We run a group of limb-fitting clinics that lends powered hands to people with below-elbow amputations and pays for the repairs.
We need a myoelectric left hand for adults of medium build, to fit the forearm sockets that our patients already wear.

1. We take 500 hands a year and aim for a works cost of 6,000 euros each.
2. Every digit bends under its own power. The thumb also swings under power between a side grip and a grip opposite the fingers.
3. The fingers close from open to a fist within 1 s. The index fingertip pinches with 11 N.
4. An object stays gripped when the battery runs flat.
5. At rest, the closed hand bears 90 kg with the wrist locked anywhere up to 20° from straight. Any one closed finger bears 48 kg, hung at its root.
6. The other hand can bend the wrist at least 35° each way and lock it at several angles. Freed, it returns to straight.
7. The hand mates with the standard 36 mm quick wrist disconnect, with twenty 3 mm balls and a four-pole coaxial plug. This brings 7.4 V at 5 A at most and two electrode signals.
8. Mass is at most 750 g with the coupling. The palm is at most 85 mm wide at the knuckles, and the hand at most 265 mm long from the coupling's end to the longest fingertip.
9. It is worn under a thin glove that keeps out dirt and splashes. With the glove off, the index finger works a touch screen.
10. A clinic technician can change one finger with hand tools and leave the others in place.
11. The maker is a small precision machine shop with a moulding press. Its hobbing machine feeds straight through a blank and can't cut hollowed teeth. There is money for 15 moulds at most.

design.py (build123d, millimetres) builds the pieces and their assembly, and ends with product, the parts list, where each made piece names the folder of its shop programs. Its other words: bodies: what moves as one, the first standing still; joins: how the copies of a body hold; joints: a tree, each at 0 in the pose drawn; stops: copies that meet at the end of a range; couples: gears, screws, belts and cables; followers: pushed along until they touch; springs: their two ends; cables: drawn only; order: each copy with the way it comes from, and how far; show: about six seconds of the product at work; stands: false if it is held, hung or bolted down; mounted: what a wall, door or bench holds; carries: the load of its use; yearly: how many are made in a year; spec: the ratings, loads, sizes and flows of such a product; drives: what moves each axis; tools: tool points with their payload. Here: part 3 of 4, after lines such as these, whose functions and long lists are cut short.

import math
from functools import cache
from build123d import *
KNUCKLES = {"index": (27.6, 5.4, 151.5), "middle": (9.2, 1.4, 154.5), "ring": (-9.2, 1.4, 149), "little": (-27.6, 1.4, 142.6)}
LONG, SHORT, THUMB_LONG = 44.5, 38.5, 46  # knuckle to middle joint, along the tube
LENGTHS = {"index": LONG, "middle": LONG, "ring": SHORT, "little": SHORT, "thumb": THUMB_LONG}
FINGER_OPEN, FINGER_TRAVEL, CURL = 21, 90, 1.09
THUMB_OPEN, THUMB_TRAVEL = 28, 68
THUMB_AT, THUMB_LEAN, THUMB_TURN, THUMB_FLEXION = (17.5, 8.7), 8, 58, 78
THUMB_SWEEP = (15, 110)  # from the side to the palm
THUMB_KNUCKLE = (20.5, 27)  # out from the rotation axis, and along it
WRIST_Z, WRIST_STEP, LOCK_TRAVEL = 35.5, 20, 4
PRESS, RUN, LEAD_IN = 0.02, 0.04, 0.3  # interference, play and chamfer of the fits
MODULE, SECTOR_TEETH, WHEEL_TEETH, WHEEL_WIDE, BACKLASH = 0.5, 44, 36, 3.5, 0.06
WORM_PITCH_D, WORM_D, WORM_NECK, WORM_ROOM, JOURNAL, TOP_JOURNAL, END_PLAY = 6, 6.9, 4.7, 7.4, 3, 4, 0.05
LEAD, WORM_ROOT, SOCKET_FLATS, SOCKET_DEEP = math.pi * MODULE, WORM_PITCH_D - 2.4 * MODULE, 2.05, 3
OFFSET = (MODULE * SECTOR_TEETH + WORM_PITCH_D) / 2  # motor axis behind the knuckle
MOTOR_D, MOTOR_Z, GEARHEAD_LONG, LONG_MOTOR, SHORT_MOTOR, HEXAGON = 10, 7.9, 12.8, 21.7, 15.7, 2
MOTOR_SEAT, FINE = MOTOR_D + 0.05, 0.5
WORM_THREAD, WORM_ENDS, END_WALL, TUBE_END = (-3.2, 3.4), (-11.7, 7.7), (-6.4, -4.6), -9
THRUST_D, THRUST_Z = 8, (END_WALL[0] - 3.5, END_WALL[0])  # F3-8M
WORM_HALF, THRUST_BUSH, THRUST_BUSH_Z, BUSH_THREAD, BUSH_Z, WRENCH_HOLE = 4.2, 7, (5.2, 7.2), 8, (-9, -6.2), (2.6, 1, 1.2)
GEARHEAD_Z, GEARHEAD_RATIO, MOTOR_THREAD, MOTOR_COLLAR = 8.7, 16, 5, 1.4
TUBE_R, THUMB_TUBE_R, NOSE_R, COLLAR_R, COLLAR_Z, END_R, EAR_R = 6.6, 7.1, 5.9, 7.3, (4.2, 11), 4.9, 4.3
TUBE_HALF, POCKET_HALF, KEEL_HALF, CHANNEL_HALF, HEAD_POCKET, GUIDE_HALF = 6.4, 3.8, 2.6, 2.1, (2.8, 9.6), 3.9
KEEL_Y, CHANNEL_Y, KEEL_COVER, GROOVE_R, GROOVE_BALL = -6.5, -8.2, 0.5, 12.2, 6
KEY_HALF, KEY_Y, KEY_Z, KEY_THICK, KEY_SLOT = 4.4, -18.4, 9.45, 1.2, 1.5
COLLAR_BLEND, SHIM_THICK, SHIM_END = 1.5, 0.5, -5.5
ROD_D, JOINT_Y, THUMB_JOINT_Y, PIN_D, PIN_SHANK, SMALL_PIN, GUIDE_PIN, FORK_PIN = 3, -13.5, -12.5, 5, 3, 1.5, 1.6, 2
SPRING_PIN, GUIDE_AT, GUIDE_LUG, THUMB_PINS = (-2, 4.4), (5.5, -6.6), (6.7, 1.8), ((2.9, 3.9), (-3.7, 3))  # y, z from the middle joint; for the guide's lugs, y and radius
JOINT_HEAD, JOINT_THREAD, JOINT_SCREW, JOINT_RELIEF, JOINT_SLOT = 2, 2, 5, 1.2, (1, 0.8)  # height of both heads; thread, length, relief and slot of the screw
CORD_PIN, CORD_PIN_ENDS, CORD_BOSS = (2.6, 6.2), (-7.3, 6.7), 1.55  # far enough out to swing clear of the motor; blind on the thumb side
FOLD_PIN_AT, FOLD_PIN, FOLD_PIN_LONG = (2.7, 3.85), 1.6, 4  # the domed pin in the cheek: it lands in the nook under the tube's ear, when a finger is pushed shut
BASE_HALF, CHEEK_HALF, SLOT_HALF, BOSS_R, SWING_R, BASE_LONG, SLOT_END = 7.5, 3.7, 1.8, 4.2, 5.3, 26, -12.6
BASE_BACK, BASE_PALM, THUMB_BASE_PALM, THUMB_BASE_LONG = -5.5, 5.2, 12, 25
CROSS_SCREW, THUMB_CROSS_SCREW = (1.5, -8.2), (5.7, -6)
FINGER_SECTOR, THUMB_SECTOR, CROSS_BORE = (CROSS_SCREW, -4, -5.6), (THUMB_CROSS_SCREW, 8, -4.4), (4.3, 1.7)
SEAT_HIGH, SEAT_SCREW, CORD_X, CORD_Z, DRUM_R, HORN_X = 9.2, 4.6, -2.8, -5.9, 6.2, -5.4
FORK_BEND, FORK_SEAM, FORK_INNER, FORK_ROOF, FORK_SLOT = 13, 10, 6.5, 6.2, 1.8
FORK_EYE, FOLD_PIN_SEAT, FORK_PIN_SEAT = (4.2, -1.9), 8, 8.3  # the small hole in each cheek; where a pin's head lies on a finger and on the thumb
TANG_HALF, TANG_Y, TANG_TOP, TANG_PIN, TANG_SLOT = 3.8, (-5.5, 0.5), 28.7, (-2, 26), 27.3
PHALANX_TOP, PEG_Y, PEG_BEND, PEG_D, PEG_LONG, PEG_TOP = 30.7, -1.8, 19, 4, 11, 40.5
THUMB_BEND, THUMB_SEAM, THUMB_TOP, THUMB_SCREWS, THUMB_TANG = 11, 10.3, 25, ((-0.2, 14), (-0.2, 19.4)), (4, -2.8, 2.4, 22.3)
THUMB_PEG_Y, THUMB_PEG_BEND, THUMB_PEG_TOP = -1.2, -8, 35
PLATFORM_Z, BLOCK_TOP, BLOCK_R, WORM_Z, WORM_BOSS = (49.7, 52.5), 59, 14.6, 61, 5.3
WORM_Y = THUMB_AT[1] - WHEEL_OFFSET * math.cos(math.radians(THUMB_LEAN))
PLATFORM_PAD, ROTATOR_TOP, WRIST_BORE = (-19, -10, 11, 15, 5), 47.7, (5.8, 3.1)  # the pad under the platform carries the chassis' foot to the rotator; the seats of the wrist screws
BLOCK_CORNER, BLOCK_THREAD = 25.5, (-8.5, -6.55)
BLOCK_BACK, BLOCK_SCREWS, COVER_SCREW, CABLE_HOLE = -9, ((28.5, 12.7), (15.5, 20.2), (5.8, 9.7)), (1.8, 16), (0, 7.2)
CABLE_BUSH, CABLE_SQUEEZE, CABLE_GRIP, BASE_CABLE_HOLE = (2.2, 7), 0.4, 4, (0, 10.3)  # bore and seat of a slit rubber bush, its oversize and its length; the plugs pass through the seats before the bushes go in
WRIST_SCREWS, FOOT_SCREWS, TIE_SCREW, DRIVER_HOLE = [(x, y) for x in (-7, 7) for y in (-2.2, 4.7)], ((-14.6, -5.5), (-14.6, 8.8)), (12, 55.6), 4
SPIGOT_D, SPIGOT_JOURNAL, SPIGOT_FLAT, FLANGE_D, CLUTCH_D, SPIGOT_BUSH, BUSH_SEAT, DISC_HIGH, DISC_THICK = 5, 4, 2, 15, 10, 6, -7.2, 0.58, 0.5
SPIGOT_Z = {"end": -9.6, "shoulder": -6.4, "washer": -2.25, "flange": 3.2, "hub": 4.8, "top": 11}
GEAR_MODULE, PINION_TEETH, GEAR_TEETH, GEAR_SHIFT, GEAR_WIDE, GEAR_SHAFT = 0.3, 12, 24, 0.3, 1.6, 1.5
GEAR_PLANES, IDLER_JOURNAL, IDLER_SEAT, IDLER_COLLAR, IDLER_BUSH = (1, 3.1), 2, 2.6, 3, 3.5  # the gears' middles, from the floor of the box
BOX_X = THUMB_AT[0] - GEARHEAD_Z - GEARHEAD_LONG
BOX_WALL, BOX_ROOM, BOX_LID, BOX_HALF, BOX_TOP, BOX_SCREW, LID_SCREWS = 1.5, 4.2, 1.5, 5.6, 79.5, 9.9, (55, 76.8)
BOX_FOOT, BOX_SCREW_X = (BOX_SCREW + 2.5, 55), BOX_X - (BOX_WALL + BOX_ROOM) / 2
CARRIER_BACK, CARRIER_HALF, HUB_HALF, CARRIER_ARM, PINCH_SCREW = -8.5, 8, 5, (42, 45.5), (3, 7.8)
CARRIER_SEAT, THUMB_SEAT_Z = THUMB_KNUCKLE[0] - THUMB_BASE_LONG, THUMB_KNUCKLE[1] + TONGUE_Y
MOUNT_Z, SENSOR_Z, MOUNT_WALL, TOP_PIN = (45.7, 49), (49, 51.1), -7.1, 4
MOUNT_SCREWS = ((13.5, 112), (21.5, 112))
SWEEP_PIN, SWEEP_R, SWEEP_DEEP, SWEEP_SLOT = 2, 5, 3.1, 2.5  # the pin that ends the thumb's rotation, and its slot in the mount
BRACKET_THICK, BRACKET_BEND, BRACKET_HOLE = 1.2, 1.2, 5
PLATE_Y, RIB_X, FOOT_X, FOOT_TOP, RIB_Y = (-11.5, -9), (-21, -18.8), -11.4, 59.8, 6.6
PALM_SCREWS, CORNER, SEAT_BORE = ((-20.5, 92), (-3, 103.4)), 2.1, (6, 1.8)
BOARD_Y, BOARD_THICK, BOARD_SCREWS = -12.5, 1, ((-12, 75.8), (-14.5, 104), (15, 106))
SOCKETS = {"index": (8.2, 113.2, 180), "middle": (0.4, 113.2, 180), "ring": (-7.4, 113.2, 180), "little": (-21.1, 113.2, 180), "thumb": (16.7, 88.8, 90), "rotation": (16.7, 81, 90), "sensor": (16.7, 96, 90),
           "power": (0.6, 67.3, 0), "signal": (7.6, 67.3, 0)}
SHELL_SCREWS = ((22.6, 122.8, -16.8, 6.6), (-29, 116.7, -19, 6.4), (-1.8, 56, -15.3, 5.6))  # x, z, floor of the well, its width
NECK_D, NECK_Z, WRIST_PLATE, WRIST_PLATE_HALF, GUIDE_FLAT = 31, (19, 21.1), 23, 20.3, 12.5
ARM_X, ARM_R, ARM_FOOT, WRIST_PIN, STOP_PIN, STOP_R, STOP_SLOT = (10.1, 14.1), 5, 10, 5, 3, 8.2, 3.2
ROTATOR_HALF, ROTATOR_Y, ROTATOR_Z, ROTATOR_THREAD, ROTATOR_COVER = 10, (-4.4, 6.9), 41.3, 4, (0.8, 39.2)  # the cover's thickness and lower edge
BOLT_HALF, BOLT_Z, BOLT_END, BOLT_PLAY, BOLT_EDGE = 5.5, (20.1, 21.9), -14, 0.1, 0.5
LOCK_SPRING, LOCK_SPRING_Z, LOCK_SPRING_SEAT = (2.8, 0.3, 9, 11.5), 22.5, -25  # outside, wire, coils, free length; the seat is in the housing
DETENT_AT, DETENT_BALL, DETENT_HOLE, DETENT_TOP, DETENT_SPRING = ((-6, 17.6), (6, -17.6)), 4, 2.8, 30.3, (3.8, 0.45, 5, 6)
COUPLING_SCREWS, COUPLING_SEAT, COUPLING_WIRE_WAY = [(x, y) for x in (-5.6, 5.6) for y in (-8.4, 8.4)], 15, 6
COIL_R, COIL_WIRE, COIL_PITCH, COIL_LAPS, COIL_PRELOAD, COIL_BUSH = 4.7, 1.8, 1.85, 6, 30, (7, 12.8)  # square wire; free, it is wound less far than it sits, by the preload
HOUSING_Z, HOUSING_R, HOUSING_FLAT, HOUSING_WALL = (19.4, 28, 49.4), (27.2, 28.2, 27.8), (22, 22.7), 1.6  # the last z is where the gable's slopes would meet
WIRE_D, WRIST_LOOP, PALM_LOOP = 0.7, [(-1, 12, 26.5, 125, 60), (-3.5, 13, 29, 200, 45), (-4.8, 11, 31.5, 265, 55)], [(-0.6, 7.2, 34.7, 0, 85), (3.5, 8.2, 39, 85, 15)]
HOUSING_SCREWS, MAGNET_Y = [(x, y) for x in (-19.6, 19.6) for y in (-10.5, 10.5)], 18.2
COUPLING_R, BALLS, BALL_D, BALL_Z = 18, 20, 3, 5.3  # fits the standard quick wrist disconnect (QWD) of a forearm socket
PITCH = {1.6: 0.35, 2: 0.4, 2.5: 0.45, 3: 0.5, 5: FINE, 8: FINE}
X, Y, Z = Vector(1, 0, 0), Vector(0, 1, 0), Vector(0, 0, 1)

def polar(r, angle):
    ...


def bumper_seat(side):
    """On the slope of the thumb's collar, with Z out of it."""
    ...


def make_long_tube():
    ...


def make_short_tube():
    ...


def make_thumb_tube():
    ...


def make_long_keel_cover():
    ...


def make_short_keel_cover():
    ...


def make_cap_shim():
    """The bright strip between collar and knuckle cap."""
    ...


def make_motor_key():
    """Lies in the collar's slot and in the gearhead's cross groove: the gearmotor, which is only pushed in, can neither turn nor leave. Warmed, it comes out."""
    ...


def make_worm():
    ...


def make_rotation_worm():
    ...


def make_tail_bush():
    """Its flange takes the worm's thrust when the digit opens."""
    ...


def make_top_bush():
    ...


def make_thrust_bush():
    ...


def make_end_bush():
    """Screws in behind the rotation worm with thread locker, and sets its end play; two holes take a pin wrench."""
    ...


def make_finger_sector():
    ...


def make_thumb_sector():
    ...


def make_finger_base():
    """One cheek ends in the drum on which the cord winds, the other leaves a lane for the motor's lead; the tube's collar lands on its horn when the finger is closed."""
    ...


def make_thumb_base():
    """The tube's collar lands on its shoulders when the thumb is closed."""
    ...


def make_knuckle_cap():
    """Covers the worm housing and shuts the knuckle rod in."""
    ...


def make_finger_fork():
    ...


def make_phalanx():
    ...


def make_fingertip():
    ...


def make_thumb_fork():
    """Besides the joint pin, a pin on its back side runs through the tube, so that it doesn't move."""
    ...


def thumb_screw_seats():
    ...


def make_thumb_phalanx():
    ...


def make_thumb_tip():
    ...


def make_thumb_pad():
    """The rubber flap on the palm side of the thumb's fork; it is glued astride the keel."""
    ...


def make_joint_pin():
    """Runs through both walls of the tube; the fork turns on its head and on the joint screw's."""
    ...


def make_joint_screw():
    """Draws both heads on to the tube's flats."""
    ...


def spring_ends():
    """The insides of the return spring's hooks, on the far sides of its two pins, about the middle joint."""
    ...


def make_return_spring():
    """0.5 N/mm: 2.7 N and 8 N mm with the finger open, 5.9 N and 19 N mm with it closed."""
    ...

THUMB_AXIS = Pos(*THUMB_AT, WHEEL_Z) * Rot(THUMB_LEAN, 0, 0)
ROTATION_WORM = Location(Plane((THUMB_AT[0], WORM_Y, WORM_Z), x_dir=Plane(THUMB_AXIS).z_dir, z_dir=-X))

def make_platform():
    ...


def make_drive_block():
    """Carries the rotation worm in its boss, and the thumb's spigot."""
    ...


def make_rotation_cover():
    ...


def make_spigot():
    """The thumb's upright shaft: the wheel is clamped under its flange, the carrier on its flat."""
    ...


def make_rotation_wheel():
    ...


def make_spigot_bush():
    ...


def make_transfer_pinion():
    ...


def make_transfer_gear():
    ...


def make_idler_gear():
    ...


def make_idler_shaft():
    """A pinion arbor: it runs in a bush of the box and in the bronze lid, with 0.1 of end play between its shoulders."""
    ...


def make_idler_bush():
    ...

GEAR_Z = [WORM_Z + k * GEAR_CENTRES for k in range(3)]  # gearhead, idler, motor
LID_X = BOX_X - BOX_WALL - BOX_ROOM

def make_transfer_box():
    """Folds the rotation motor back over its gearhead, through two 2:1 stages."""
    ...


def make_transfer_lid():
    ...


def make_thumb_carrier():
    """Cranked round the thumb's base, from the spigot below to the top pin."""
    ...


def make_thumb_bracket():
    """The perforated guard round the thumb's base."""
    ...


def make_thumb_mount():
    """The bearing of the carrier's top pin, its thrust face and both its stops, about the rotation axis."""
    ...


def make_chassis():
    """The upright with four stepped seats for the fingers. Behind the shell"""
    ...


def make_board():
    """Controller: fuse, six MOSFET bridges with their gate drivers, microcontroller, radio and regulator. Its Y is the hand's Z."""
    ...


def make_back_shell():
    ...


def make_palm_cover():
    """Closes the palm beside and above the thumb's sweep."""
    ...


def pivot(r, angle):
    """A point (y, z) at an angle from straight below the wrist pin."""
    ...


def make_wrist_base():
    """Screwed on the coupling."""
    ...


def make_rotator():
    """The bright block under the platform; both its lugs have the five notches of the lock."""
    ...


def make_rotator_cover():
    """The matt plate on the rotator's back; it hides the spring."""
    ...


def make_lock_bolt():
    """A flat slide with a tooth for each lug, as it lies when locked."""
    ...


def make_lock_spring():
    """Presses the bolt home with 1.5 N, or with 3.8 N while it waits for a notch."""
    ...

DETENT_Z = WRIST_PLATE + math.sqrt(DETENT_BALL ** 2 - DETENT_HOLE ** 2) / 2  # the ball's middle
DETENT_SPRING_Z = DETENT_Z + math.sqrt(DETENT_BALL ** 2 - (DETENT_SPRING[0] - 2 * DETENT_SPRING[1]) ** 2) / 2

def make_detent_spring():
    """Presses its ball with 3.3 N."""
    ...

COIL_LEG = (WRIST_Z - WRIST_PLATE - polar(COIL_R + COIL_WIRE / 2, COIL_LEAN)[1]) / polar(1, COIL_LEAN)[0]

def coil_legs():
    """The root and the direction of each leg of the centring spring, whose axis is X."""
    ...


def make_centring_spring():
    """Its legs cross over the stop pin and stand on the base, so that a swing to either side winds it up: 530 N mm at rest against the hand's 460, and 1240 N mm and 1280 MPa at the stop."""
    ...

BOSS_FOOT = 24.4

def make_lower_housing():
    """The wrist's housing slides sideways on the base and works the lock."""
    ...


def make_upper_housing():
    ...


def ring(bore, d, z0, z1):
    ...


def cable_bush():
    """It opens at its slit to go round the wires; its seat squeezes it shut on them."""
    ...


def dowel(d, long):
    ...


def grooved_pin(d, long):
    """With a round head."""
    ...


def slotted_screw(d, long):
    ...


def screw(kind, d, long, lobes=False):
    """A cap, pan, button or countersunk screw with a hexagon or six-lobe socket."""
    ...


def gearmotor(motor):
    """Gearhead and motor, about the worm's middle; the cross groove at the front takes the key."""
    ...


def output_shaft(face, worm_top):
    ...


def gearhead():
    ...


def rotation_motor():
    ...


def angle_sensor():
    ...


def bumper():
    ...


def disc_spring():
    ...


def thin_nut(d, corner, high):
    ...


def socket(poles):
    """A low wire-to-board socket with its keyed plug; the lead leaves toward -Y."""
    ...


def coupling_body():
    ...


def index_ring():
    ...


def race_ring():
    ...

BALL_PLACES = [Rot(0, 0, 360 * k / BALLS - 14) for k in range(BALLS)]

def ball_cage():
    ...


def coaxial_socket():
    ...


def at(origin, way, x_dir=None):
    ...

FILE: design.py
def spot(place, *point):
    return [round(v, 3) for v in Plane(place).from_local_coords(point)]


def heading(place, *way):
    return [round(v, 5) for v in (Plane(place).from_local_coords(way) - place.position).normalized()]


FINGERS, DIGITS = list(KNUCKLES), list(LENGTHS)
CARRIER = THUMB_AXIS * Rot(0, 0, THUMB_TURN)
BASES = {**{f: Pos(*KNUCKLES[f]) for f in FINGERS}, "thumb": CARRIER * at((THUMB_KNUCKLE[0], 0, THUMB_KNUCKLE[1]), X, Y)}
FLEXION = {**dict.fromkeys(FINGERS, FINGER_OPEN), "thumb": THUMB_FLEXION}
TUBES = {d: BASES[d] * Rot(-FLEXION[d], 0, 0) for d in DIGITS}
MOTORS = {**{d: TUBES[d] * Pos(0, -OFFSET) for d in DIGITS}, "rotation": ROTATION_WORM}
WORMS = {**{d: MOTORS[d] * Rot(0, 0, FLEXION[d] * SECTOR_TEETH) for d in DIGITS}, "rotation": ROTATION_WORM}
JOINTS = {d: TUBES[d] * Pos(0, THUMB_JOINT_Y if d == "thumb" else JOINT_Y, LENGTHS[d]) for d in DIGITS}
FORKS = {d: JOINTS[d] * Rot(-(THUMB_BEND if d == "thumb" else FORK_BEND), 0, 0) for d in DIGITS}
HOUSING, BOARD = Pos(LOCK_TRAVEL / 2, 0), Location(Plane.XZ.offset(-BOARD_Y))
SOCKET_PLACES = {name: BOARD * Pos(x, z, BOARD_THICK) * Rot(0, 0, turn) for name, (x, z, turn) in SOCKETS.items()}
HEAD_SIDE = {**dict.fromkeys(FINGERS, 1), "thumb": -1}  # where the heads of a digit's pins lie
SIDES = (-1, 1)


def geared(k, plane, turn=0):
    """On shaft k of the transfer box, in its first or second plane."""
    return at((BOX_X - BOX_WALL - GEAR_PLANES[plane], WORM_Y, GEAR_Z[k]), -X, Z) * Rot(0, 0, turn)


if __name__ == "__main__":
    digit_worm, shaft, cap, key, shim = make_worm(), output_shaft(MOTOR_Z, WORM_ENDS[1]), make_knuckle_cap(), make_motor_key(), make_cap_shim()
    tail_bush, top_bush, worm_nut, joint_screw = make_tail_bush(), make_top_bush(), thin_nut(3, 3.17, 1.5), make_joint_screw()
    long_tube, short_tube, long_motor, short_motor = make_long_tube(), make_short_tube(), gearmotor(LONG_MOTOR), gearmotor(SHORT_MOTOR)
    long_cover, short_cover, finger_base, finger_sector = make_long_keel_cover(), make_short_keel_cover(), make_finger_base(), make_finger_sector()

    fork, phalanx, fingertip, joint_pin, fork_pin, spring = make_finger_fork(), make_phalanx(), make_fingertip(), make_joint_pin(), grooved_pin(FORK_PIN, 16), make_return_spring()
    housing_washer, shaft_washer, rod, buffer = ring(JOURNAL + 0.2, THRUST_D, THRUST_Z[1] - 1, THRUST_Z[1]), ring(JOURNAL, THRUST_D - 0.2, THRUST_Z[0], THRUST_Z[1] - 1), dowel(ROD_D, 12), bumper()
    guide_pin, long_pin, cross_screw, seat_screw = slotted_screw(GUIDE_PIN, 8), dowel(SMALL_PIN, 12), screw("pan", 2, 12, True), screw("button", 3, 8)
    cover_screw, thumb_screw, wrist_screw, tie_screw = screw("pan", 2, 5, True), screw("sunk", 2, 6, True), screw("cap", 3, 5), screw("sunk", 2.5, 6)
    block_screw, foot_screw, lid_screw, housing_screw = screw("cap", 2, 6), screw("cap", 2.5, 12), screw("sunk", 1.6, 5, True), screw("pan", 2.2, 9.5)
    magnet, ball, two_pole, dished = dowel(3, 1), Sphere(BALL_D / 2), socket(2), disc_spring()
    cord_pin, fold_pin = dowel(FORK_PIN, CORD_PIN_ENDS[1] - CORD_PIN_ENDS[0]), grooved_pin(FOLD_PIN, FOLD_PIN_LONG)
    coupling_screw, detent_ball, detent_spring = screw("cap", 3, 8), Sphere(DETENT_BALL / 2), make_detent_spring()
    sector_place, keel = at((0, 0, 0), -X, -Y), at((0, KEEL_Y + KEEL_COVER, 0), -Y, X)
    hook, far_hook = spring_ends()
    assembly = Compound(children=[
        Location() * ball_cage(),  # Ball cage-1
        *[place * Pos(COUPLING_R - 1.42, 0, BALL_Z) * ball for place in BALL_PLACES],  # Coupling ball
        Location() * race_ring(),  # Race ring-1
        Location() * index_ring(),  # Index ring-1
        Location() * coupling_body(),  # Coupling body-1
        Location() * coaxial_socket(),  # Coaxial socket-1
        Location() * make_wrist_base(),  # Wrist base-1
        *[at((*xy, COUPLING_SEAT), -Z) * coupling_screw for xy in COUPLING_SCREWS],  # Coupling screw
        *[Pos(*xy, PLATFORM_Z[1] - WRIST_BORE[1]) * wrist_screw for xy in WRIST_SCREWS],  # Wrist screw
        *[Pos(0, side * MAGNET_Y, NECK_Z[1] + 0.05) * magnet for side in SIDES],  # Lock magnet
        *[HOUSING * Pos(x * LOCK_TRAVEL / 2, y * MAGNET_Y, HOUSING_Z[0] + HOUSING_WALL - 1) * magnet for x in SIDES for y in SIDES],  # Lock magnet
        at((-14, 0, WRIST_Z), X) * dowel(WRIST_PIN, 28),  # Wrist pin-1
        at((-14, *pivot(STOP_R, 0)), X) * dowel(STOP_PIN, 28),  # Stop pin-1
        Location() * make_lock_bolt(),  # Lock bolt-1
        HOUSING * at((LOCK_SPRING_SEAT, 0, LOCK_SPRING_Z), X) * make_lock_spring(),  # Lock spring-1
        *[HOUSING * Pos(*xy, DETENT_Z) * detent_ball for xy in DETENT_AT],  # Detent ball
        *[HOUSING * Pos(*xy, DETENT_SPRING_Z) * detent_spring for xy in DETENT_AT],  # Detent spring
        at((-COIL_BUSH[1] / 2, 0, WRIST_Z), X) * ring(WRIST_PIN + 0.05, COIL_BUSH[0], 0, COIL_BUSH[1]),  # Spring bush-1
        Pos(0, 0, WRIST_Z) * make_centring_spring(),  # Centring spring-1
        Location() * make_rotator(),  # Rotator-1
        at((0, ROTATOR_Y[0], 0), -Y, X) * make_rotator_cover(),  # Rotator cover-1
        HOUSING * make_lower_housing(),  # Lower housing-1
        HOUSING * make_upper_housing(),  # Upper housing-1
        *[HOUSING * at((*xy, BOSS_FOOT - 1.2), -Z) * housing_screw for xy in HOUSING_SCREWS],  # Housing screw
        Location() * make_platform(),  # Platform-1
        Pos(*CABLE_HOLE, ROTATOR_TOP) * cable_bush(),  # Platform cable bush-1
        Pos(*BASE_CABLE_HOLE, NECK_Z[0]) * cable_bush(),  # Wrist cable bush-1
        Location() * make_drive_block(),  # Drive block-1
        *[Pos(*xy, BLOCK_TOP - 3) * block_screw for xy in BLOCK_SCREWS],  # Block screw
        THUMB_AXIS * make_spigot_bush(),  # Spigot bush-1
        CARRIER * make_spigot(),  # Spigot-1
        THUMB_AXIS * make_rotation_wheel(),  # Rotation wheel-1
        THUMB_AXIS * ring(5.1, CLUTCH_D, SPIGOT_Z["washer"], -WHEEL_WIDE / 2),  # Friction washer-1
        THUMB_AXIS * Pos(0, 0, SPIGOT_Z["washer"] - DISC_HIGH) * dished,  # Disc spring-1
        THUMB_AXIS * Pos(0, 0, SPIGOT_Z["washer"] - DISC_HIGH - DISC_THICK) * dished,  # Disc spring-2
        THUMB_AXIS * Pos(0, 0, SPIGOT_Z["washer"] - DISC_HIGH - DISC_THICK - 2.5) * thin_nut(SPIGOT_D, 4.6, 2.5),  # Clutch nut-1
        ROTATION_WORM * gearhead(),  # Gearhead-1
        ROTATION_WORM * output_shaft(GEARHEAD_Z, THRUST_BUSH_Z[1] - 0.1),  # Gearhead output-1
        ROTATION_WORM * Pos(0, 0, GEARHEAD_Z + 6.2) * dowel(GEAR_SHAFT, 12.1),  # Gearhead input-1
        ROTATION_WORM * make_rotation_worm(),  # Rotation worm-1
        ROTATION_WORM * Pos(0, 0, THRUST_BUSH_Z[1]) * Rot(180, 0, 0) * make_thrust_bush(),  # Thrust bush-1
        ROTATION_WORM * make_end_bush(),  # End bush-1
        Location() * make_transfer_box(),  # Transfer box-1
        at((LID_X - BOX_LID, 0, 0), X, Y) * make_transfer_lid(),  # Transfer lid-1
        *[at((LID_X - BOX_LID, WORM_Y, z), -X) * lid_screw for z in LID_SCREWS],  # Lid screw
        at((BOX_X, WORM_Y, GEAR_Z[2]), -X) * rotation_motor(),  # Rotation motor-1
        at((BOX_X + 7.8, WORM_Y, GEAR_Z[2]), -X) * dowel(GEAR_SHAFT, 11.2),  # Rotation motor shaft-1
        geared(2, 0) * make_transfer_pinion(),  # Transfer pinion-1
        at((BOX_X - BOX_WALL, WORM_Y, GEAR_Z[1]), -X) * make_idler_bush(),  # Idler bush-1
        geared(1, 0, 180 / GEAR_TEETH) * make_idler_gear(),  # Idler gear-1
        geared(1, 1) * make_idler_shaft(),  # Idler shaft-1
        geared(0, 1, 180 / GEAR_TEETH) * make_transfer_gear(),  # Transfer gear-1
        Location() * make_rotation_cover(),  # Rotation cover-1
        CARRIER * make_thumb_carrier(),  # Thumb carrier-1
        CARRIER * at((PINCH_SCREW[0], 1.6 - HUB_HALF, PINCH_SCREW[1]), -Y) * screw("cap", 2, 8),  # Pinch screw-1
        CARRIER * Pos(0, 0, CARRIER_ARM[0]) * dowel(TOP_PIN, 10),  # Top pin-1
        CARRIER * Pos(-SWEEP_R, 0, CARRIER_ARM[1] - SWEEP_DEEP) * dowel(SWEEP_PIN, 6),  # Sweep pin-1
        CARRIER * make_thumb_bracket(),  # Thumb bracket-1
        CARRIER * at((CARRIER_BACK - BRACKET_THICK, 0, THUMB_SEAT_Z), -X) * screw("button", 3, 10),  # Thumb base screw-1
        THUMB_AXIS * make_thumb_mount(),  # Thumb mount-1
        THUMB_AXIS * angle_sensor(),  # Angle sensor-1
        THUMB_AXIS * ring(TOP_PIN - 0.03, 6, SENSOR_Z[0] + 0.1, SENSOR_Z[1]),  # Angle sensor rotor-1
        Location() * make_chassis(),  # Chassis-1
        *[Pos(*xy, FOOT_TOP) * foot_screw for xy in FOOT_SCREWS],  # Foot screw
        *[at((x, PLATE_Y[0], z), -Y) * tie_screw for x, z in (*MOUNT_SCREWS, TIE_SCREW)],  # Chassis screw
        BOARD * make_board(),  # Board-1
        *[SOCKET_PLACES[name] * two_pole for name in MOTORS],  # Motor socket
        SOCKET_PLACES["sensor"] * socket(3),  # Sensor socket-1
        SOCKET_PLACES["power"] * socket(4),  # Power socket-1
        SOCKET_PLACES["signal"] * two_pole,  # Signal socket-1
        Location() * make_back_shell(),  # Back shell-1
        Location() * make_palm_cover(),  # Palm cover-1
        *[at((x, y, z), -Y) * cover_screw for x, z, y, _ in SHELL_SCREWS],  # Cover screw
        *[at((x, RIB_Y + 1.2, z), Y) * cover_screw for x, z in PALM_SCREWS],  # Cover screw
        *[BOARD * Pos(*xz, BOARD_THICK) * cover_screw for xz in BOARD_SCREWS],  # Cover screw
        Pos(*COVER_SCREW, BLOCK_TOP + 1.4) * cover_screw,  # Cover screw
        Pos(BOX_SCREW_X, BOX_SCREW, BOX_FOOT[1]) * cover_screw,  # Cover screw
        *[BASES[f] * finger_base for f in FINGERS],  # Finger base
        BASES["thumb"] * make_thumb_base(),  # Thumb base-1
        *[BASES[f] * sector_place * finger_sector for f in FINGERS],  # Finger sector
        BASES["thumb"] * sector_place * make_thumb_sector(),  # Thumb sector-1
        *[BASES[f] * at((BASE_HALF - CROSS_BORE[1], *CROSS_SCREW), X) * cross_screw for f in FINGERS],  # Cross screw
        BASES["thumb"] * at((CROSS_BORE[1] - BASE_HALF, *THUMB_CROSS_SCREW), -X) * cross_screw,  # Cross screw
        *[BASES[f] * at((0, BASE_PALM - SEAT_BORE[1], -BASE_LONG - SEAT_SCREW), Y) * seat_screw for f in FINGERS],  # Seat screw
        *[TUBES[f] * long_tube for f in FINGERS[:2]],  # Long tube
        *[TUBES[f] * short_tube for f in FINGERS[2:]],  # Short tube
        TUBES["thumb"] * make_thumb_tube(),  # Thumb tube-1
        *[MOTORS[d] * long_motor for d in ("index", "middle", "thumb")],  # Long gearmotor
        *[WORMS[d] * shaft for d in ("index", "middle", "thumb")],  # Long gearmotor shaft
        *[MOTORS[f] * short_motor for f in FINGERS[2:]],  # Short gearmotor
        *[WORMS[f] * shaft for f in FINGERS[2:]],  # Short gearmotor shaft
        *[WORMS[d] * digit_worm for d in DIGITS],  # Worm
        *[MOTORS[d] * tail_bush for d in DIGITS],  # Tail bush
        *[MOTORS[d] * top_bush for d in DIGITS],  # Top bush
        *[MOTORS[d] * housing_washer for d in DIGITS],  # Bearing outer ring
        *[MOTORS[d] * shaft_washer for d in DIGITS],  # Bearing inner ring
        *[MOTORS[d] * Pos(0, 0, THRUST_Z[0] - 1.5) * worm_nut for d in DIGITS],  # Worm nut
        *[TUBES[d] * Pos(0, 0, KEY_Z - KEY_THICK / 2) * key for d in DIGITS],  # Motor key
        *[TUBES[d] * Pos(0, 0, COLLAR_Z[0] - SHIM_THICK) * shim for d in DIGITS],  # Cap shim
        *[TUBES[d] * at((-6, 0, 0), X) * rod for d in DIGITS],  # Knuckle rod
        *[TUBES[d] * cap for d in DIGITS],  # Knuckle cap
        *[TUBES["thumb"] * Location(bumper_seat(side)) * buffer for side in SIDES],  # Bumper
        *[TUBES[d] * keel * long_cover for d in ("index", "middle", "thumb")],  # Long keel cover
        *[TUBES[f] * keel * short_cover for f in FINGERS[2:]],  # Short keel cover
        *[JOINTS[f] * at((GUIDE_HALF, *GUIDE_AT), X) * guide_pin for f in FINGERS],  # Guide pin
        *[JOINTS[f] * at((-6, *SPRING_PIN), X) * long_pin for f in FINGERS],  # Spring pin
        *[FORKS[f] * at((-4, *TANG_PIN), X) * dowel(SMALL_PIN, 8) for f in FINGERS],  # Tang pin
        *[JOINTS[f] * at(hook, far_hook - hook) * spring for f in FINGERS],  # Return spring
        *[JOINTS[d] * at((0, 0, 0), X * HEAD_SIDE[d]) * joint_pin for d in DIGITS],  # Joint pin
        *[JOINTS[d] * at((0, 0, 0), -X * HEAD_SIDE[d]) * joint_screw for d in DIGITS],  # Joint screw
        *[JOINTS[f] * at((CORD_PIN_ENDS[0], *CORD_PIN), X) * cord_pin for f in FINGERS],  # Cord pin
        *[JOINTS[f] * at((FOLD_PIN_SEAT, *FOLD_PIN_AT), X) * fold_pin for f in FINGERS],  # Fold pin
        *[JOINTS["thumb"] * at((-FORK_PIN_SEAT, *yz), -X) * fork_pin for yz in THUMB_PINS],  # Fork pin
        *[FORKS[f] * fork for f in FINGERS],  # Finger fork
        FORKS["index"] * phalanx,  # Index phalanx-1
        FORKS["index"] * fingertip,  # Index tip-1
        *[FORKS[f] * phalanx for f in FINGERS[1:]],  # Phalanx
        *[FORKS[f] * fingertip for f in FINGERS[1:]],  # Fingertip
        FORKS["thumb"] * make_thumb_fork(),  # Thumb fork-1
        FORKS["thumb"] * make_thumb_phalanx(),  # Thumb phalanx-1
        FORKS["thumb"] * make_thumb_tip(),  # Thumb tip-1
        TUBES["thumb"] * make_thumb_pad(),  # Thumb pad-1
        *[FORKS["thumb"] * at(head, X * side) * thumb_screw for side, head in thumb_screw_seats()],  # Thumb screw
    ])


# ---------------------------------------------------------------- product

def copies(name, *numbers):
    return [f"{name}-{n}" for n in numbers]


def digit_parts(digit):
    """The names of one digit's copies."""
    n = DIGITS.index(digit) + 1
    size, k = {"index": ("Long", 1), "middle": ("Long", 2), "ring": ("Short", 1), "little": ("Short", 2), "thumb": ("Long", 3)}[digit]
    parts = {name: f"{name}-{n}" for name in ("Worm", "Tail bush", "Top bush", "Bearing outer ring", "Bearing inner ring", "Worm nut", "Motor key", "Knuckle rod", "Cap shim", "Knuckle cap", "Cross screw",
                                               "Seat screw", "Guide pin", "Joint pin", "Joint screw", "Cord pin", "Fold pin", "Spring pin", "Tang pin", "Return spring")}
    parts |= {"motor": f"{size} gearmotor-{k}", "shaft": f"{size} gearmotor shaft-{k}", "keel": f"{size} keel cover-{k}", "tube": f"{size} tube-{k}",
              "base": f"Finger base-{n}", "sector": f"Finger sector-{n}", "fork": f"Finger fork-{n}", "phalanx": f"Phalanx-{n - 1}", "tip": f"Fingertip-{n - 1}"}
    if digit == "index":
        parts |= {"phalanx": "Index phalanx-1", "tip": "Index tip-1"}
    if digit == "thumb":
        parts |= {name: f"Thumb {name}-1" for name in ("tube", "base", "sector", "fork", "phalanx", "tip")}
    return parts


def put(names, way=None, travel=15, place=Location(), **more):
    step = {"put": [names] if isinstance(names, str) else list(names)}
    return step | ({"from": heading(place, *way), "travel": travel} if way else {}) | more


def group(name, *steps):
    return {"group": name, "steps": list(steps)}


def hinge(name, on, moves, place, axis, **more):
    return {"name": name, "type": "hinge", "on": on, "moves": moves, "at": spot(place, 0, 0, 0), "axis": heading(place, *axis), **more}


def slide(name, on, moves, point, axis, **more):
    return {"name": name, "type": "slide", "on": on, "moves": moves, "at": list(point), "axis": list(axis), **more}


def route(body, place, *points):
    """Points of a cable on one body: x, y, z and its direction there."""
    return [[body, spot(place, *p[:3]), heading(place, *p[3:])] for p in points]


def bundled(body, rows, x, y):
    """Points of the wire that lies at x, y in a bundle's section."""
    places = [Pos(*point) * Rot(0, 0, bearing) * Rot(0, lean, 0) * Rot(0, 0, -bearing) for *point, bearing, lean in rows]
    return [point for place in places for point in route(body, place, (x, y, 0, *Z))]


def into(name, x=0.0):
    """The last point of a lead, at its plug."""
    return route("palm", SOCKET_PLACES[name], (x, -2.2, 0.85, 0, 1, 0))


bodies = {"socket": ["Ball cage-1"],
          "wrist": ["Coupling body-1", "Coaxial socket-1", "Wrist base-1", "Wrist cable bush-1", *copies("Coupling screw", 1, 2, 3, 4), *copies("Lock magnet", 1, 2), "Wrist pin-1", "Spring bush-1", "Centring spring-1"],
          "housing": ["Lower housing-1", "Upper housing-1", "Lock spring-1", *copies("Detent spring", 1, 2), *copies("Housing screw", 1, 2, 3, 4), *copies("Lock magnet", 3, 4, 5, 6)],
          "bolt": ["Lock bolt-1"], "detent 1": ["Detent ball-1"], "detent 2": ["Detent ball-2"],
          "palm": ["Rotator-1", "Stop pin-1", "Rotator cover-1", "Platform-1", "Platform cable bush-1", *copies("Wrist screw", 1, 2, 3, 4), "Drive block-1", *copies("Block screw", 1, 2, 3), "Spigot bush-1", "Gearhead-1", "Thrust bush-1", "End bush-1",
                   "Transfer box-1", "Idler bush-1", "Transfer lid-1", *copies("Lid screw", 1, 2), "Rotation motor-1", "Rotation cover-1", "Thumb mount-1", "Angle sensor-1", "Chassis-1", *copies("Foot screw", 1, 2),
                   *copies("Chassis screw", 1, 2, 3), "Board-1", *copies("Motor socket", *range(1, 7)), "Sensor socket-1", "Power socket-1", "Signal socket-1", "Back shell-1", "Palm cover-1", *copies("Cover screw", *range(1, 11))],
          "carrier": ["Spigot-1", "Rotation wheel-1", "Friction washer-1", *copies("Disc spring", 1, 2), "Clutch nut-1", "Thumb carrier-1", "Pinch screw-1", "Top pin-1", "Sweep pin-1", "Thumb bracket-1", "Thumb base screw-1", "Angle sensor rotor-1"],
          "rotation worm": ["Rotation worm-1", "Gearhead output-1"], "gearhead input": ["Gearhead input-1", "Transfer gear-1"],
          "idler": ["Idler shaft-1", "Idler gear-1"], "rotation rotor": ["Rotation motor shaft-1", "Transfer pinion-1"]}
# Glue on a thread is thread locker, which every screw in metal gets too.
# The rotation wheel is clamped by a slip clutch, and gives way to a hand
joins = [["Clutch nut-1", "Spigot-1", "glue"], ["Gearhead-1", "Drive block-1", "glue"], ["Rotation motor-1", "Transfer box-1", "glue"], ["End bush-1", "Drive block-1", "glue"],
         ["Coaxial socket-1", "Coupling body-1", "press"], ["Wrist cable bush-1", "Wrist base-1", "press"], ["Platform cable bush-1", "Platform-1", "press"], ["Wrist pin-1", "Wrist base-1", "press"],
         ["Stop pin-1", "Rotator-1", "press"], ["Rotator cover-1", "Rotator-1", "glue"], *([m, "Wrist base-1", "glue"] for m in copies("Lock magnet", 1, 2)),
         *([m, "Lower housing-1", "glue"] for m in copies("Lock magnet", 3, 4, 5, 6)), ["Spigot bush-1", "Drive block-1", "press"], ["Thrust bush-1", "Drive block-1", "press"],
         ["Thumb carrier-1", "Spigot-1", "clamp"], ["Rotation wheel-1", "Spigot-1", "clamp"], ["Top pin-1", "Thumb carrier-1", "press"], ["Sweep pin-1", "Thumb carrier-1", "press"],
         ["Angle sensor rotor-1", "Top pin-1", "press"], ["Angle sensor-1", "Thumb mount-1", "glue"], ["Idler bush-1", "Transfer box-1", "press"],
         ["Transfer gear-1", "Gearhead input-1", "press"], ["Idler gear-1", "Idler shaft-1", "press"], ["Transfer pinion-1", "Rotation motor shaft-1", "press"],
         *([s, "Board-1", "solder"] for s in (*copies("Motor socket", *range(1, 7)), "Sensor socket-1", "Power socket-1", "Signal socket-1"))]

# The coupling turns in the ring of the forearm's socket
joints = [hinge("wrist rotation", "socket", "wrist", Pos(0, 0, BALL_Z), Z, holds_by=["Index ring-1", "Coupling body-1"]),
          slide("wrist lock", "wrist", "housing", (0, 0, BOLT_Z[0]), X, range=[-LOCK_TRAVEL, 0], holds_by=["Detent ball-1", "Wrist base-1"]),
          slide("lock bolt", "wrist", "bolt", (0, 0, BOLT_Z[0]), X, range=[-LOCK_TRAVEL, 0]),
          *(slide(f"detent {k}", "housing", f"detent {k}", spot(HOUSING, *xy, DETENT_Z), Z, range=[0, 0.6]) for k, xy in enumerate(DETENT_AT, 1)),
          hinge("wrist flexion", "wrist", "palm", Pos(0, 0, WRIST_Z), -X, range=[-2 * WRIST_STEP, 2 * WRIST_STEP], after={"wrist lock": -LOCK_TRAVEL}, holds_by=["Lock bolt-1", "Rotator-1"]),
          hinge("thumb rotation", "palm", "carrier", THUMB_AXIS, Z, range=[end - THUMB_TURN for end in THUMB_SWEEP]),
          hinge("rotation worm", "palm", "rotation worm", ROTATION_WORM, Z), hinge("gearhead input", "palm", "gearhead input", geared(0, 1), Z),
          hinge("idler", "palm", "idler", geared(1, 0), Z), hinge("rotation rotor", "palm", "rotation rotor", geared(2, 0), Z)]
followers = [{"joint": "lock bolt", "between": ["Lock bolt-1", "Lower housing-1"], "toward": 1}, *({"joint": f"detent {k}", "between": [f"Detent ball-{k}", "Wrist base-1"], "toward": -1} for k in (1, 2))]
couples = [{"follows": "rotation worm", "drive": "thumb rotation", "ratio": WHEEL_TEETH, "between": ["Rotation worm-1", "Rotation wheel-1"]},
           {"follows": "gearhead input", "drive": "rotation worm", "ratio": GEARHEAD_RATIO, "between": ["Gearhead input-1", "Gearhead output-1"], "unit": True},
           {"follows": "idler", "drive": "gearhead input", "ratio": -GEAR_TEETH / PINION_TEETH, "between": ["Idler shaft-1", "Transfer gear-1"]},
           {"follows": "rotation rotor", "drive": "idler", "ratio": -GEAR_TEETH / PINION_TEETH, "between": ["Transfer pinion-1", "Idler gear-1"]}]
# The motors give 3.3 mNm an ampere and 21,000 rpm on 7.4 V. The controller shortens its pulses to hold the long ones (4 ohm) at 1.25 A, the index finger's at 1.35 A, and the short ones (7 ohm) at 0.91 A, and cuts a stalled one off after 0.1 s.
# Digits: 25 x 44 = 1100:1 at 0.8 x 0.4 efficiency, 112 deg/s; 1.3 N m from the long motor, 1.4 from the index finger's and 1 from the short one. The gearheads then give 80, 90 and 60 mNm, of the 200 that they bear briefly.
# Rated torques stay within the gearheads' lasting 15 mNm; a grip is held by the worm, without current.
# Thumb rotation: 4 x 16 x 36 = 2304:1, 50 deg/s, held at 0.6 A. Two nested disc springs press with 600 N, and the nut sets the clutch to slip at 0.8 N m, or 70 mNm at the gearhead.
drives = [{"joint": "thumb rotation", "by": ["Rotation motor-1", "Rotation motor shaft-1"], "rated": 0.17, "peak": 0.8, "speed": 50}]
tips = [spot(Pos(0, 0, WRIST_Z), *(root + way * COIL_LEG)) for root, way in coil_legs()]
springs = [{"copy": "Centring spring-1", "from": ["wrist", tips[0]], "to": ["palm", tips[1]], "window": True},
           {"copy": "Lock spring-1", "from": ["housing", spot(HOUSING, LOCK_SPRING_SEAT, 0, LOCK_SPRING_Z)], "to": ["bolt", [BOLT_END, 0, LOCK_SPRING_Z]]},
           *({"copy": f"Detent spring-{k}", "from": ["housing", spot(HOUSING, *xy, DETENT_TOP)], "to": [f"detent {k}", spot(HOUSING, *xy, DETENT_SPRING_Z)]} for k, xy in enumerate(DETENT_AT, 1))]
stops = [*({"joint": "wrist flexion", "at": side * 2 * WRIST_STEP, "between": ["Stop pin-1", "Wrist base-1"]} for side in SIDES),
         *({"joint": "wrist lock", "at": end, "between": ["Lower housing-1", "Wrist base-1"]} for end in (-LOCK_TRAVEL, 0)),
         *({"joint": "thumb rotation", "at": end - THUMB_TURN, "between": ["Sweep pin-1", "Thumb mount-1"]} for end in THUMB_SWEEP)]
cables, digit_groups = [], []
LEAD_WAYS = {"index": [(24.6, -9, 127.4, -0.1, -1, -0.2), (18, -13.4, 127.6, -1, -0.1, -0.3), (8.6, -14.35, 119.5, -0.2, 0, -1)], "middle": [(6.3, -10.5, 130.2, 0, -1, -0.3), (1.6, -14.3, 123, -0.3, 0, -1)],
             "ring": [(-11.7, -10.5, 124.8, 0, -1, -0.3), (-8.2, -14.3, 119.5, 0.3, 0, -1)], "little": [(-23.6, -11.5, 118.6, 0, -1, 0.3), (-23.5, -14.3, 121.5, 0.5, -0.2, 1), (-21.1, -14.35, 119.5, 0, 0, -1)]}

for digit in DIGITS:
    p, tube, long, finger = digit_parts(digit), TUBES[digit], LENGTHS[digit], digit != "thumb"
    holder, curl, knuckle = ("palm", f"{digit} tip", f"{digit} knuckle") if finger else ("carrier", "thumb", "thumb flexion")
    bodies[holder] += [p["base"], p["sector"], p["Cross screw"]]
    bodies[digit] = [p[name] for name in ("tube", "motor", "Tail bush", "Top bush", "Bearing outer ring", "Motor key", "Knuckle rod", "Cap shim", "Knuckle cap", "keel", "Joint pin", "Joint screw")]
    bodies[f"{digit} worm"] = [p["Worm"], p["Bearing inner ring"], p["Worm nut"], p["shaft"]]
    bodies[curl] = bodies.get(curl, []) + [p["fork"], p["phalanx"], p["tip"]]
    joins += [[p[name], p["tube"], "press"] for name in ("Tail bush", "Top bush", "Knuckle rod")] + [[p[name], p["tube"], "glue"] for name in ("Motor key", "Cap shim", "Knuckle cap", "keel")]
    joins += [[p["Worm nut"], p["Worm"], "glue"], [p["tip"], p["phalanx"], "glue"]]
    ends = [0, FINGER_TRAVEL] if finger else [THUMB_OPEN - THUMB_FLEXION, THUMB_OPEN + THUMB_TRAVEL - THUMB_FLEXION]
    joints += [hinge(knuckle, holder, digit, tube, -X, range=ends), hinge(f"{digit} worm", digit, f"{digit} worm", MOTORS[digit], Z)]
    stops += [{"joint": knuckle, "at": end, "between": [p["tube"], p["base"]]} for end in ends]
    couples.append({"follows": f"{digit} worm", "drive": knuckle, "ratio": SECTOR_TEETH, "between": [p["Worm"], p["sector"]]})
    drives.append({"joint": knuckle, "by": [p["motor"], p["shaft"]], "rated": 0.21 if long == SHORT else 0.26, "peak": 1 if long == SHORT else 1.4 if digit == "index" else 1.3, "speed": 112})
    pair = lambda names, travel=10: [put(name, X * side, travel, tube) for name, side in zip(names, SIDES)]
    head = X * HEAD_SIDE[digit]
    pinned = [put(p["fork"], Z, 20, FORKS[digit]), put(p["Joint pin"], head, 16, tube), put(p["Joint screw"], -head, 8, tube)]
    steps = [put(p["tube"]), *(put(p[name], Z, long + 18, tube) for name in ("Tail bush", "Worm", "Top bush")), put([p["Bearing outer ring"], p["Bearing inner ring"]], -Z, 8, tube), put(p["Worm nut"], -Z, 5, tube),
             put([p["motor"], p["shaft"]], Z, long + 2, tube), put(p["Motor key"], -Y, 6, tube), put(p["keel"], Y, 5, tube), put(p["Cap shim"], -Y, 18, tube),
             group(f"{digit} base", put(p["base"]), put(p["sector"], Z, 20, BASES[digit]), put(p["Cross screw"], head, 15, tube)),
             put(f"@{digit} base", Y, 25, tube), put(p["Knuckle rod"], X, 15, tube), put(p["Knuckle cap"], -Y, 30, tube)]
    if finger:
        bodies["palm"].append(p["Seat screw"])
        bodies[digit] += [p["Guide pin"], p["Spring pin"]]
        bodies[curl] += [p["Tang pin"], p["Cord pin"], p["Fold pin"], p["Return spring"]]
        joins += [[p["Spring pin"], p["tube"], "press"], *([p[name], p["fork"], "press"] for name in ("Tang pin", "Cord pin", "Fold pin")), [p["phalanx"], p["fork"], "snap"]]
        joints.append(hinge(f"{digit} middle joint", digit, curl, JOINTS[digit], -X, range=[0, FINGER_TRAVEL * CURL]))
        # The drum takes up 10.1 mm of cord; this is the mean of a ratio that runs between 0.95 and 1.5
        couples.append({"follows": f"{digit} middle joint", "drive": knuckle, "ratio": CURL, "cable": True})
        springs.append({"copy": p["Return spring"], "from": [digit, spot(JOINTS[digit], *spring_ends()[0])], "to": [curl, spot(JOINTS[digit], *spring_ends()[1])]})
        steps += [put([p["Guide pin"], p["Spring pin"]], X, 15, tube), *pinned, put(p["Tang pin"], X, 10, tube),
                  put(p["Return spring"], Y, 15, tube), put(p["Cord pin"], -X, 18, tube), put(p["Fold pin"], X, 8, tube), put(p["phalanx"], Z, 22, FORKS[digit]), put(p["tip"], (0, *polar(1, PEG_BEND)[::-1]), 15, FORKS[digit])]
        for side in SIDES:
            x = CORD_X + 0.28 * side
            cables.append({"d": 0.5, "finish": "black cord", "through": route("palm", BASES[digit], (x, BASE_PALM, CORD_Z, 0, -1, 0), (x, -4.8, CORD_Z, 0, -1, 0), (x, -DRUM_R - 0.1, CORD_Z + 1.7, 0, 0, 1), (x, -DRUM_R - 0.25, -0.5, 0, 0, 1))
                           + route(digit, tube, (x, -DRUM_R - 0.3, 1, 0.1, 0, 1), (x + 1.3, -6.8, 12.2, 0.08, 0, 1), (0.3 * side, JOINT_Y + GUIDE_AT[0] + 1.05, long + GUIDE_AT[1], 0, 0, 1))
                           + route(curl, JOINTS[digit], (0.3 * side, CORD_PIN[0] + 0.3, CORD_PIN[1] - 1, 0, -0.3, 1))})
    else:
        bodies[digit] += ["Thumb pad-1", *copies("Bumper", 1, 2), *copies("Fork pin", 1, 2), *copies("Thumb screw", 1, 2, 3, 4)]
        joins += [["Thumb pad-1", p["tube"], "glue"], *([name, p["tube"], "press"] for name in copies("Bumper", 1, 2)), *([name, p["fork"], "press"] for name in copies("Fork pin", 1, 2))]
        steps += [*pinned, put(copies("Fork pin", 1, 2), head, 20, tube), put(p["phalanx"], Z, 15, FORKS[digit]), *pair(copies("Thumb screw", 1, 2)),
                  *pair(copies("Thumb screw", 3, 4)), put(p["tip"], (0, *polar(1, THUMB_PEG_BEND)[::-1]), 15, FORKS[digit]), put("Thumb pad-1", Y, 6, tube),
                  put(copies("Bumper", 1, 2), bumper_seat(1).z_dir, 5, tube)]
    digit_groups.append(group(digit, *steps))
    end = MOTOR_Z + GEARHEAD_LONG + (SHORT_MOTOR if long == SHORT else LONG_MOTOR)
    # A flat twin lead, bonded under the keel cover, crosses the knuckle in its own lane, away from the cord; a loop behind the base gives the 7 mm that it needs, in place of a sliding contact
    s = HEAD_SIDE[digit]
    lead = route(digit, tube, (2.2 * s, -10.6, end + 0.4, 0, 1, 0), (2.3 * s, -8.9, end - 1.8, 0, 0, -1), (2.3 * s, -8.8, long - 8, 0, 0.1, -1), (1.4 * s, -7.7, long - 10.2, 0, 0.2, -1), (1.4 * s, -7.7, 12.4, 0.1 * s, 0, -1), (2.9 * s, -6.8, 7, 0.1 * s, 0.2, -1))
    if finger:
        loop = [(2.9, -5.2, -3, 0, -0.15, -1), (3.2, -6.6, -14, 0, 0, -1), (0, -7, -17.5, -1, 0, 0), (-4.6, -7.8, -20, 0, -0.3, -1), (-1, -9.8, -23, 1, -0.3, 0)]
        lead += route("palm", BASES[digit], *loop[:None if digit == "little" else -1]) + route("palm", Location(), *LEAD_WAYS[digit]) + into(digit)
    else:
        # It leaves the carrier on the rotation axis, where it is bonded to the base, so that it only bends as the thumb turns
        lead += route("carrier", CARRIER, (24.5, -3, 22.6, -0.8, 0, -1), (12, -2.7, 19.8, -1, 0, 0), (5, 3, 19.6, -0.5, 1, 0), (3, 8.15, 23, -0.2, 0, 1), (1, 8.3, 36.5, -0.1, 0, 1), (0, 4.5, 40.3, 0, -1, 0), (0, 0, 40.4, 0.45, -0.9, 0))
        lead += route("palm", THUMB_AXIS, (9, 1.5, 40.5, 1, 0, 0), (12.5, -5, 40, 0, -1, -0.2)) + route("palm", Location(), (23.2, -11.8, 91, -0.4, -0.8, -0.5)) + into(digit)
    cables.append({"d": 0.6, "finish": "red plastic", "through": lead})

# 7.4 V, 5 A at most, from the socket's lithium pack through its switch and protection, by the coaxial socket and two red and two black wires to the board.
# Behind a 5 A fuse and a suppressor, 7.4 V feeds six MOSFET bridges, each with a gate driver and a shunt, and each motor has its twin lead.
# The controller starts and stalls the motors in two turns (index, middle and little; ring, thumb flexion and rotation), so that the supply gives 4.9 A at most.
# 3.3 V, 0.15 A, from the board's regulator feeds controller, radio and, by the grey lead, the thumb's angle sensor. The white and the yellow wire bring the electrodes' open and close signals.
# There are no brakes and no stop button: the worms lock themselves, and the socket's switch cuts all drives.
WIRES = [("red", "power", -1.8), ("red", "power", -0.6), ("black", "power", 0.6), ("black", "power", 1.8), ("white", "signal", -0.6), ("yellow", "signal", 0.6)]
# Both bushes grip the six stranded wires as a strain relief. Between them the wires are heat-set into one open turn, a service loop that lies between the rotator's lugs and opens and closes as the wrist flexes
for k, (colour, *pole) in enumerate(WIRES):
    (x, y), lane = polar((CABLE_BUSH[0] - WIRE_D) / 2, SIDES[k % 2] * (150 - 60 * (k // 2))), 2.6 + 0.8 * k
    lead = route("wrist", Location(), (x, 4.2 + y, 16, 0, 1, 0.3), (x, 7 + y, 16.2, 0, 1, 0)) + bundled("wrist", [*((*BASE_CABLE_HOLE, z, 0, 0) for z in (NECK_Z[0], NECK_Z[0] + CABLE_GRIP)), *WRIST_LOOP], x, y)
    lead += bundled("palm", [*PALM_LOOP, *((*CABLE_HOLE, z, 0, 0) for z in (ROTATOR_TOP, ROTATOR_TOP + CABLE_GRIP))], x, y)
    lead += route("palm", Location(), (x, 3.4, 55.5 + y, 0, -1, 0), (x + 1.4, -2.5, 54.4 + y, 0.4, -1, 0), (lane, -9.5, 54.6, 0, -1, 0), (lane, -13.6, 59, 0, 0, 1)) + into(*pole)
    cables.append({"d": WIRE_D, "finish": f"{colour} plastic", "through": lead})
cables.append({"d": 0.6, "finish": "red plastic", "through": route("palm", Location(), (BOX_X + SHORT_MOTOR, WORM_Y - 2, GEAR_Z[2], 1, 0, 0), (20.5, -7.5, 76, 0.5, -0.6, 0.6), (21.8, -12.4, 80, 0, -1, 0.4)) + into("rotation")})
cables.append({"d": 1, "finish": "grey plastic", "through": route("palm", THUMB_AXIS, (5.5, 0, SENSOR_Z[0] + 1, 1, 0, 0)) + route("palm", Location(), (28.5, -2, 108, 0, -0.6, -1), (23.6, -12.4, 98, -0.6, -0.7, -0.5)) + into("sensor")})

UP = Plane(THUMB_AXIS).z_dir
order = [put("Wrist base-1"), put(copies("Lock magnet", 1, 2), -Z, 5), put("Lock bolt-1", -X, 36), put("Lock spring-1", -X, 5),
         group("centring spring", put("Centring spring-1"), put("Spring bush-1", X)), put("@centring spring", Z, 20), put("Rotator-1", Z, 25), put("Wrist pin-1", X, 30), put("Stop pin-1", X, 30), put("Rotator cover-1", -Y, 5),
         group("lower housing", put("Lower housing-1"), put(copies("Lock magnet", 3, 4, 5, 6), Z, 10)), put("@lower housing", -Z),
         put(copies("Detent ball", 1, 2), Z, 8), put(copies("Detent spring", 1, 2), Z, 8), put("Upper housing-1", Z, 30), put(copies("Housing screw", 1, 2, 3, 4), -Z, 25),
         put(["Ball cage-1", *copies("Coupling ball", *range(1, BALLS + 1)), "Race ring-1", "Index ring-1", "Coupling body-1", "Coaxial socket-1"], -Z), put(copies("Coupling screw", 1, 2, 3, 4), -Z, 25),
         put("Wrist cable bush-1", Z, 30), put("Platform-1", Z), put("Platform cable bush-1", Z), put(copies("Wrist screw", 1, 3), Z), put(copies("Wrist screw", 2, 4), Z),
         group("rotation drive", put("Drive block-1"), put("Spigot bush-1", UP), put("Thrust bush-1", X, 25),
               group("spigot", put("Spigot-1"), *(put(name, -UP) for name in ("Rotation wheel-1", "Friction washer-1", "Disc spring-1", "Disc spring-2", "Clutch nut-1"))), put("@spigot", UP, 20),
               put("Rotation worm-1", X, 25, lead=LEAD, at=spot(ROTATION_WORM, 0, 0, 0)), put("End bush-1", X), put(["Gearhead-1", "Gearhead output-1", "Gearhead input-1"], -X)),
         put("@rotation drive", Z), put(copies("Block screw", 1, 2, 3), Z, 25),
         group("transfer box", put("Transfer box-1"), put("Idler bush-1", -X), put(["Rotation motor-1", "Rotation motor shaft-1"], X), put("Transfer pinion-1", -X),
               group("idler", put("Idler shaft-1"), put("Idler gear-1", X, 8)), put("@idler", -X)),
         put("@transfer box", -X, 25), put("Cover screw-10", Z, 30), put("Transfer gear-1", -X), put("Transfer lid-1", -X), put(copies("Lid screw", 1, 2), -X),
         put("Rotation cover-1", Z, 20), put("Cover screw-9", Z, 25), *digit_groups,
         group("carrier", put("Thumb carrier-1"), put(["Top pin-1", "Sweep pin-1"], UP), put("@thumb", X, 15, CARRIER), put("Thumb bracket-1", -X, 35, CARRIER), put("Thumb base screw-1", -X, 15, CARRIER),
               put("Pinch screw-1", -Y, 20, CARRIER)),
         put("@carrier", UP), put("Thumb mount-1", UP), put(["Angle sensor-1", "Angle sensor rotor-1"], UP),
         put("Chassis-1", -Y, 45), put(copies("Foot screw", 1, 2), Z), put(copies("Chassis screw", 1, 2, 3), -Y),
         *(put(f"@{f}", Z, 20) for f in FINGERS), put(copies("Seat screw", 1, 2, 3, 4), Y),
         group("board", put("Board-1"), put([*copies("Motor socket", *range(1, 7)), "Sensor socket-1", "Power socket-1", "Signal socket-1"], -Y, 5)), put("@board", -Y), put(copies("Cover screw", 6, 7, 8), -Y),
         put("Palm cover-1", Y, 25), put(copies("Cover screw", 4, 5), Y), put("Back shell-1", -Y, 40), put(copies("Cover screw", 1, 2, 3), -Y)]


def made(folder, material, finish):
    return {"folder": folder, "material": material, "finish": finish}


def thread(male, d, pitch, start, end):
    return {"male": male, "d": d, "pitch": pitch, "from": list(start), "to": list(end)}


def unit(name, material, finish, grams, *threads):
    return {"bought": name, "material": material, "finish": finish, "grams": grams, **({"threads": list(threads)} if threads else {})}


ALLOY, SHEET, TITANIUM, STEEL, BRONZE = "aluminium 7075-T6", "aluminium 5052-H32", "titanium grade 2", "stainless steel 303", "phosphor bronze"
TOUGH, CASED = "alloy steel 42CrMo4", "case-hardening steel 16MnCr5"  # the first is supplied quenched and tempered
BLACK, MATT_GREY, BRIGHT = "#26282a plastic", "#9a9794 titanium", "aluminium"
COUPLING = "quick wrist disconnect 36 mm with indexed rotation (detent), 20 balls and four-pole coaxial socket, 7.4 V 5 A"
GEARMOTOR = "gearmotor 10 x {}: coreless DC motor 4.5 V {} W with 25:1 steel planetary gearbox (15 mNm lasting, 200 briefly), cross groove and hexagon shaft 2"
LONG_UNIT, SHORT_UNIT = GEARMOTOR.format(GEARHEAD_LONG + LONG_MOTOR, 1.5), GEARMOTOR.format(GEARHEAD_LONG + SHORT_MOTOR, 1)
GEARHEAD, MOTOR, BEARING, SENSOR = "steel planetary gearbox 10 mm 16:1 (15 mNm lasting, 200 briefly), hexagon output 2, knurled input shaft 1.5", "coreless DC motor 10 x 16, 4.5 V 1 W, knurled shaft 1.5", "thrust ball bearing F3-8M 3x8x3.5, static rating 930 N", "rotary position sensor 10 kOhm, hollow shaft 4"
collar_thread = thread(True, MOTOR_THREAD, FINE, (0, 0, GEARHEAD_Z), (0, 0, GEARHEAD_Z - MOTOR_COLLAR))
bush_thread = lambda male, place=Location(), ends=BUSH_Z: thread(male, BUSH_THREAD, FINE, *(spot(place, 0, 0, z) for z in ends))
joint_thread = lambda male, start, end: {"threads": [thread(male, JOINT_THREAD, PITCH[JOINT_THREAD], (0, 0, start), (0, 0, end))]}

product = {
    "name": "Myoelectric prosthetic hand, left, with flexion wrist",
    "yearly": 500,
    "pieces": {
        "Back shell": made("back_shell", "PC-ABS", BLACK), "Palm cover": made("palm_cover", "PA12", BLACK), "Rotation cover": made("rotation_cover", "PA12", BLACK),
        "Upper housing": made("upper_housing", "PC-ABS", "#1c1d20 plastic"), "Lower housing": made("lower_housing", "PC-ABS", BLACK),
        "Wrist base": made("wrist_base", TOUGH, "#303134 nickel"), "Rotator": made("rotator", TOUGH, "nickel"), "Lock bolt": made("lock_bolt", "stainless steel 420", "stainless steel"),
        "Rotator cover": made("rotator_cover", SHEET, "#b9bcc2 aluminium"), "Centring spring": made("centring_spring", "spring steel", "blackened steel"),
        "Lock spring": made("lock_spring", "spring steel", "steel"), "Detent spring": made("detent_spring", "spring steel", "steel"),
        "Platform": made("platform", ALLOY, BRIGHT), "Drive block": made("drive_block", ALLOY, BRIGHT) | {"threads": [bush_thread(False, ROTATION_WORM, BLOCK_THREAD)]}, "Chassis": made("chassis", ALLOY, BRIGHT),
        "Spigot": made("spigot", STEEL, "stainless steel"), "Spigot bush": made("spigot_bush", BRONZE, "bronze"), "Rotation wheel": made("rotation_wheel", BRONZE, "bronze"),
        "Transfer box": made("transfer_box", ALLOY, BRIGHT), "Transfer lid": made("transfer_lid", BRONZE, "bronze"),
        "Transfer pinion": made("transfer_pinion", STEEL, "stainless steel"), "Transfer gear": made("transfer_gear", "brass C360", "brass"),
        "Idler shaft": made("idler_shaft", STEEL, "stainless steel"), "Idler gear": made("idler_gear", "brass C360", "brass"), "Idler bush": made("idler_bush", BRONZE, "bronze"),
        "Thumb carrier": made("thumb_carrier", ALLOY, "#5a5b5e aluminium"), "Thumb bracket": made("thumb_bracket", SHEET, BRIGHT), "Thumb mount": made("thumb_mount", BRONZE, "bronze"),
        "Board": made("board", "FR4", "green plastic"),
        "Finger base": made("finger_base", ALLOY, BRIGHT), "Thumb base": made("thumb_base", ALLOY, BRIGHT),
        "Finger sector": made("finger_sector", CASED, "blackened steel"), "Thumb sector": made("thumb_sector", CASED, "blackened steel"),
        "Long tube": made("long_tube", TITANIUM, MATT_GREY), "Short tube": made("short_tube", TITANIUM, MATT_GREY), "Thumb tube": made("thumb_tube", TITANIUM, MATT_GREY),
        "Long keel cover": made("long_keel_cover", TITANIUM, MATT_GREY), "Short keel cover": made("short_keel_cover", TITANIUM, MATT_GREY), "Motor key": made("motor_key", "stainless steel 304", "chrome"),
        "Worm": made("worm", CASED, "steel"), "Tail bush": made("tail_bush", BRONZE, "bronze"), "Top bush": made("top_bush", BRONZE, "bronze"), "Cap shim": made("cap_shim", "stainless steel 304", "chrome"),
        "Rotation worm": made("rotation_worm", "stainless steel 420", "stainless steel"), "Thrust bush": made("thrust_bush", BRONZE, "bronze"), "End bush": made("end_bush", BRONZE, "bronze") | {"threads": [bush_thread(True)]},
        "Knuckle cap": made("knuckle_cap", "PA6-GF30", BLACK), "Finger fork": made("finger_fork", "PA6-GF30", BLACK),
        # The index finger is dipped in silver lacquer, socket and all: the tang pin's ends press into that, and the spring and its pin lead on to the tube and the motor's case
        "Phalanx": made("phalanx", "TPU", BLACK), "Index phalanx": made("index_phalanx", "TPU", "#e6e4de paint"),
        "Fingertip": made("fingertip", "rubber NBR", "black rubber"), "Index tip": made("index_tip", "rubber NBR", "#e6e4de paint"),
        "Thumb fork": made("thumb_fork", "PA6-GF30", BLACK), "Thumb phalanx": made("thumb_phalanx", "PA6-GF30", BLACK), "Thumb tip": made("thumb_tip", "rubber NBR", "black rubber"), "Thumb pad": made("thumb_pad", "rubber NBR", "black rubber"),
        "Joint pin": made("joint_pin", STEEL, "stainless steel") | joint_thread(False, RUN - TUBE_HALF, RUN - TUBE_HALF + JOINT_SCREW + 0.8),
        "Joint screw": made("joint_screw", STEEL, "stainless steel") | joint_thread(True, TUBE_HALF - JOINT_SCREW, TUBE_HALF - JOINT_RELIEF),
        "Return spring": made("return_spring", "stainless spring steel 301", "stainless steel"),
        "Ball cage": unit(COUPLING, "acetal (POM)", BLACK, 3), "Coupling ball": unit(COUPLING, "steel", "chrome", 0.11), "Race ring": unit(COUPLING, "steel", "#5a5a58 paint", 12), "Index ring": unit(COUPLING, "acetal (POM)", BLACK, 2),
        "Coupling body": unit(COUPLING, "aluminium", "#5f5e5a paint", 32), "Coaxial socket": unit(COUPLING, "brass", "gold", 3),
        "Long gearmotor": unit(LONG_UNIT, "steel", "steel", 16.5), "Long gearmotor shaft": unit(LONG_UNIT, "steel", "steel", 0.3),
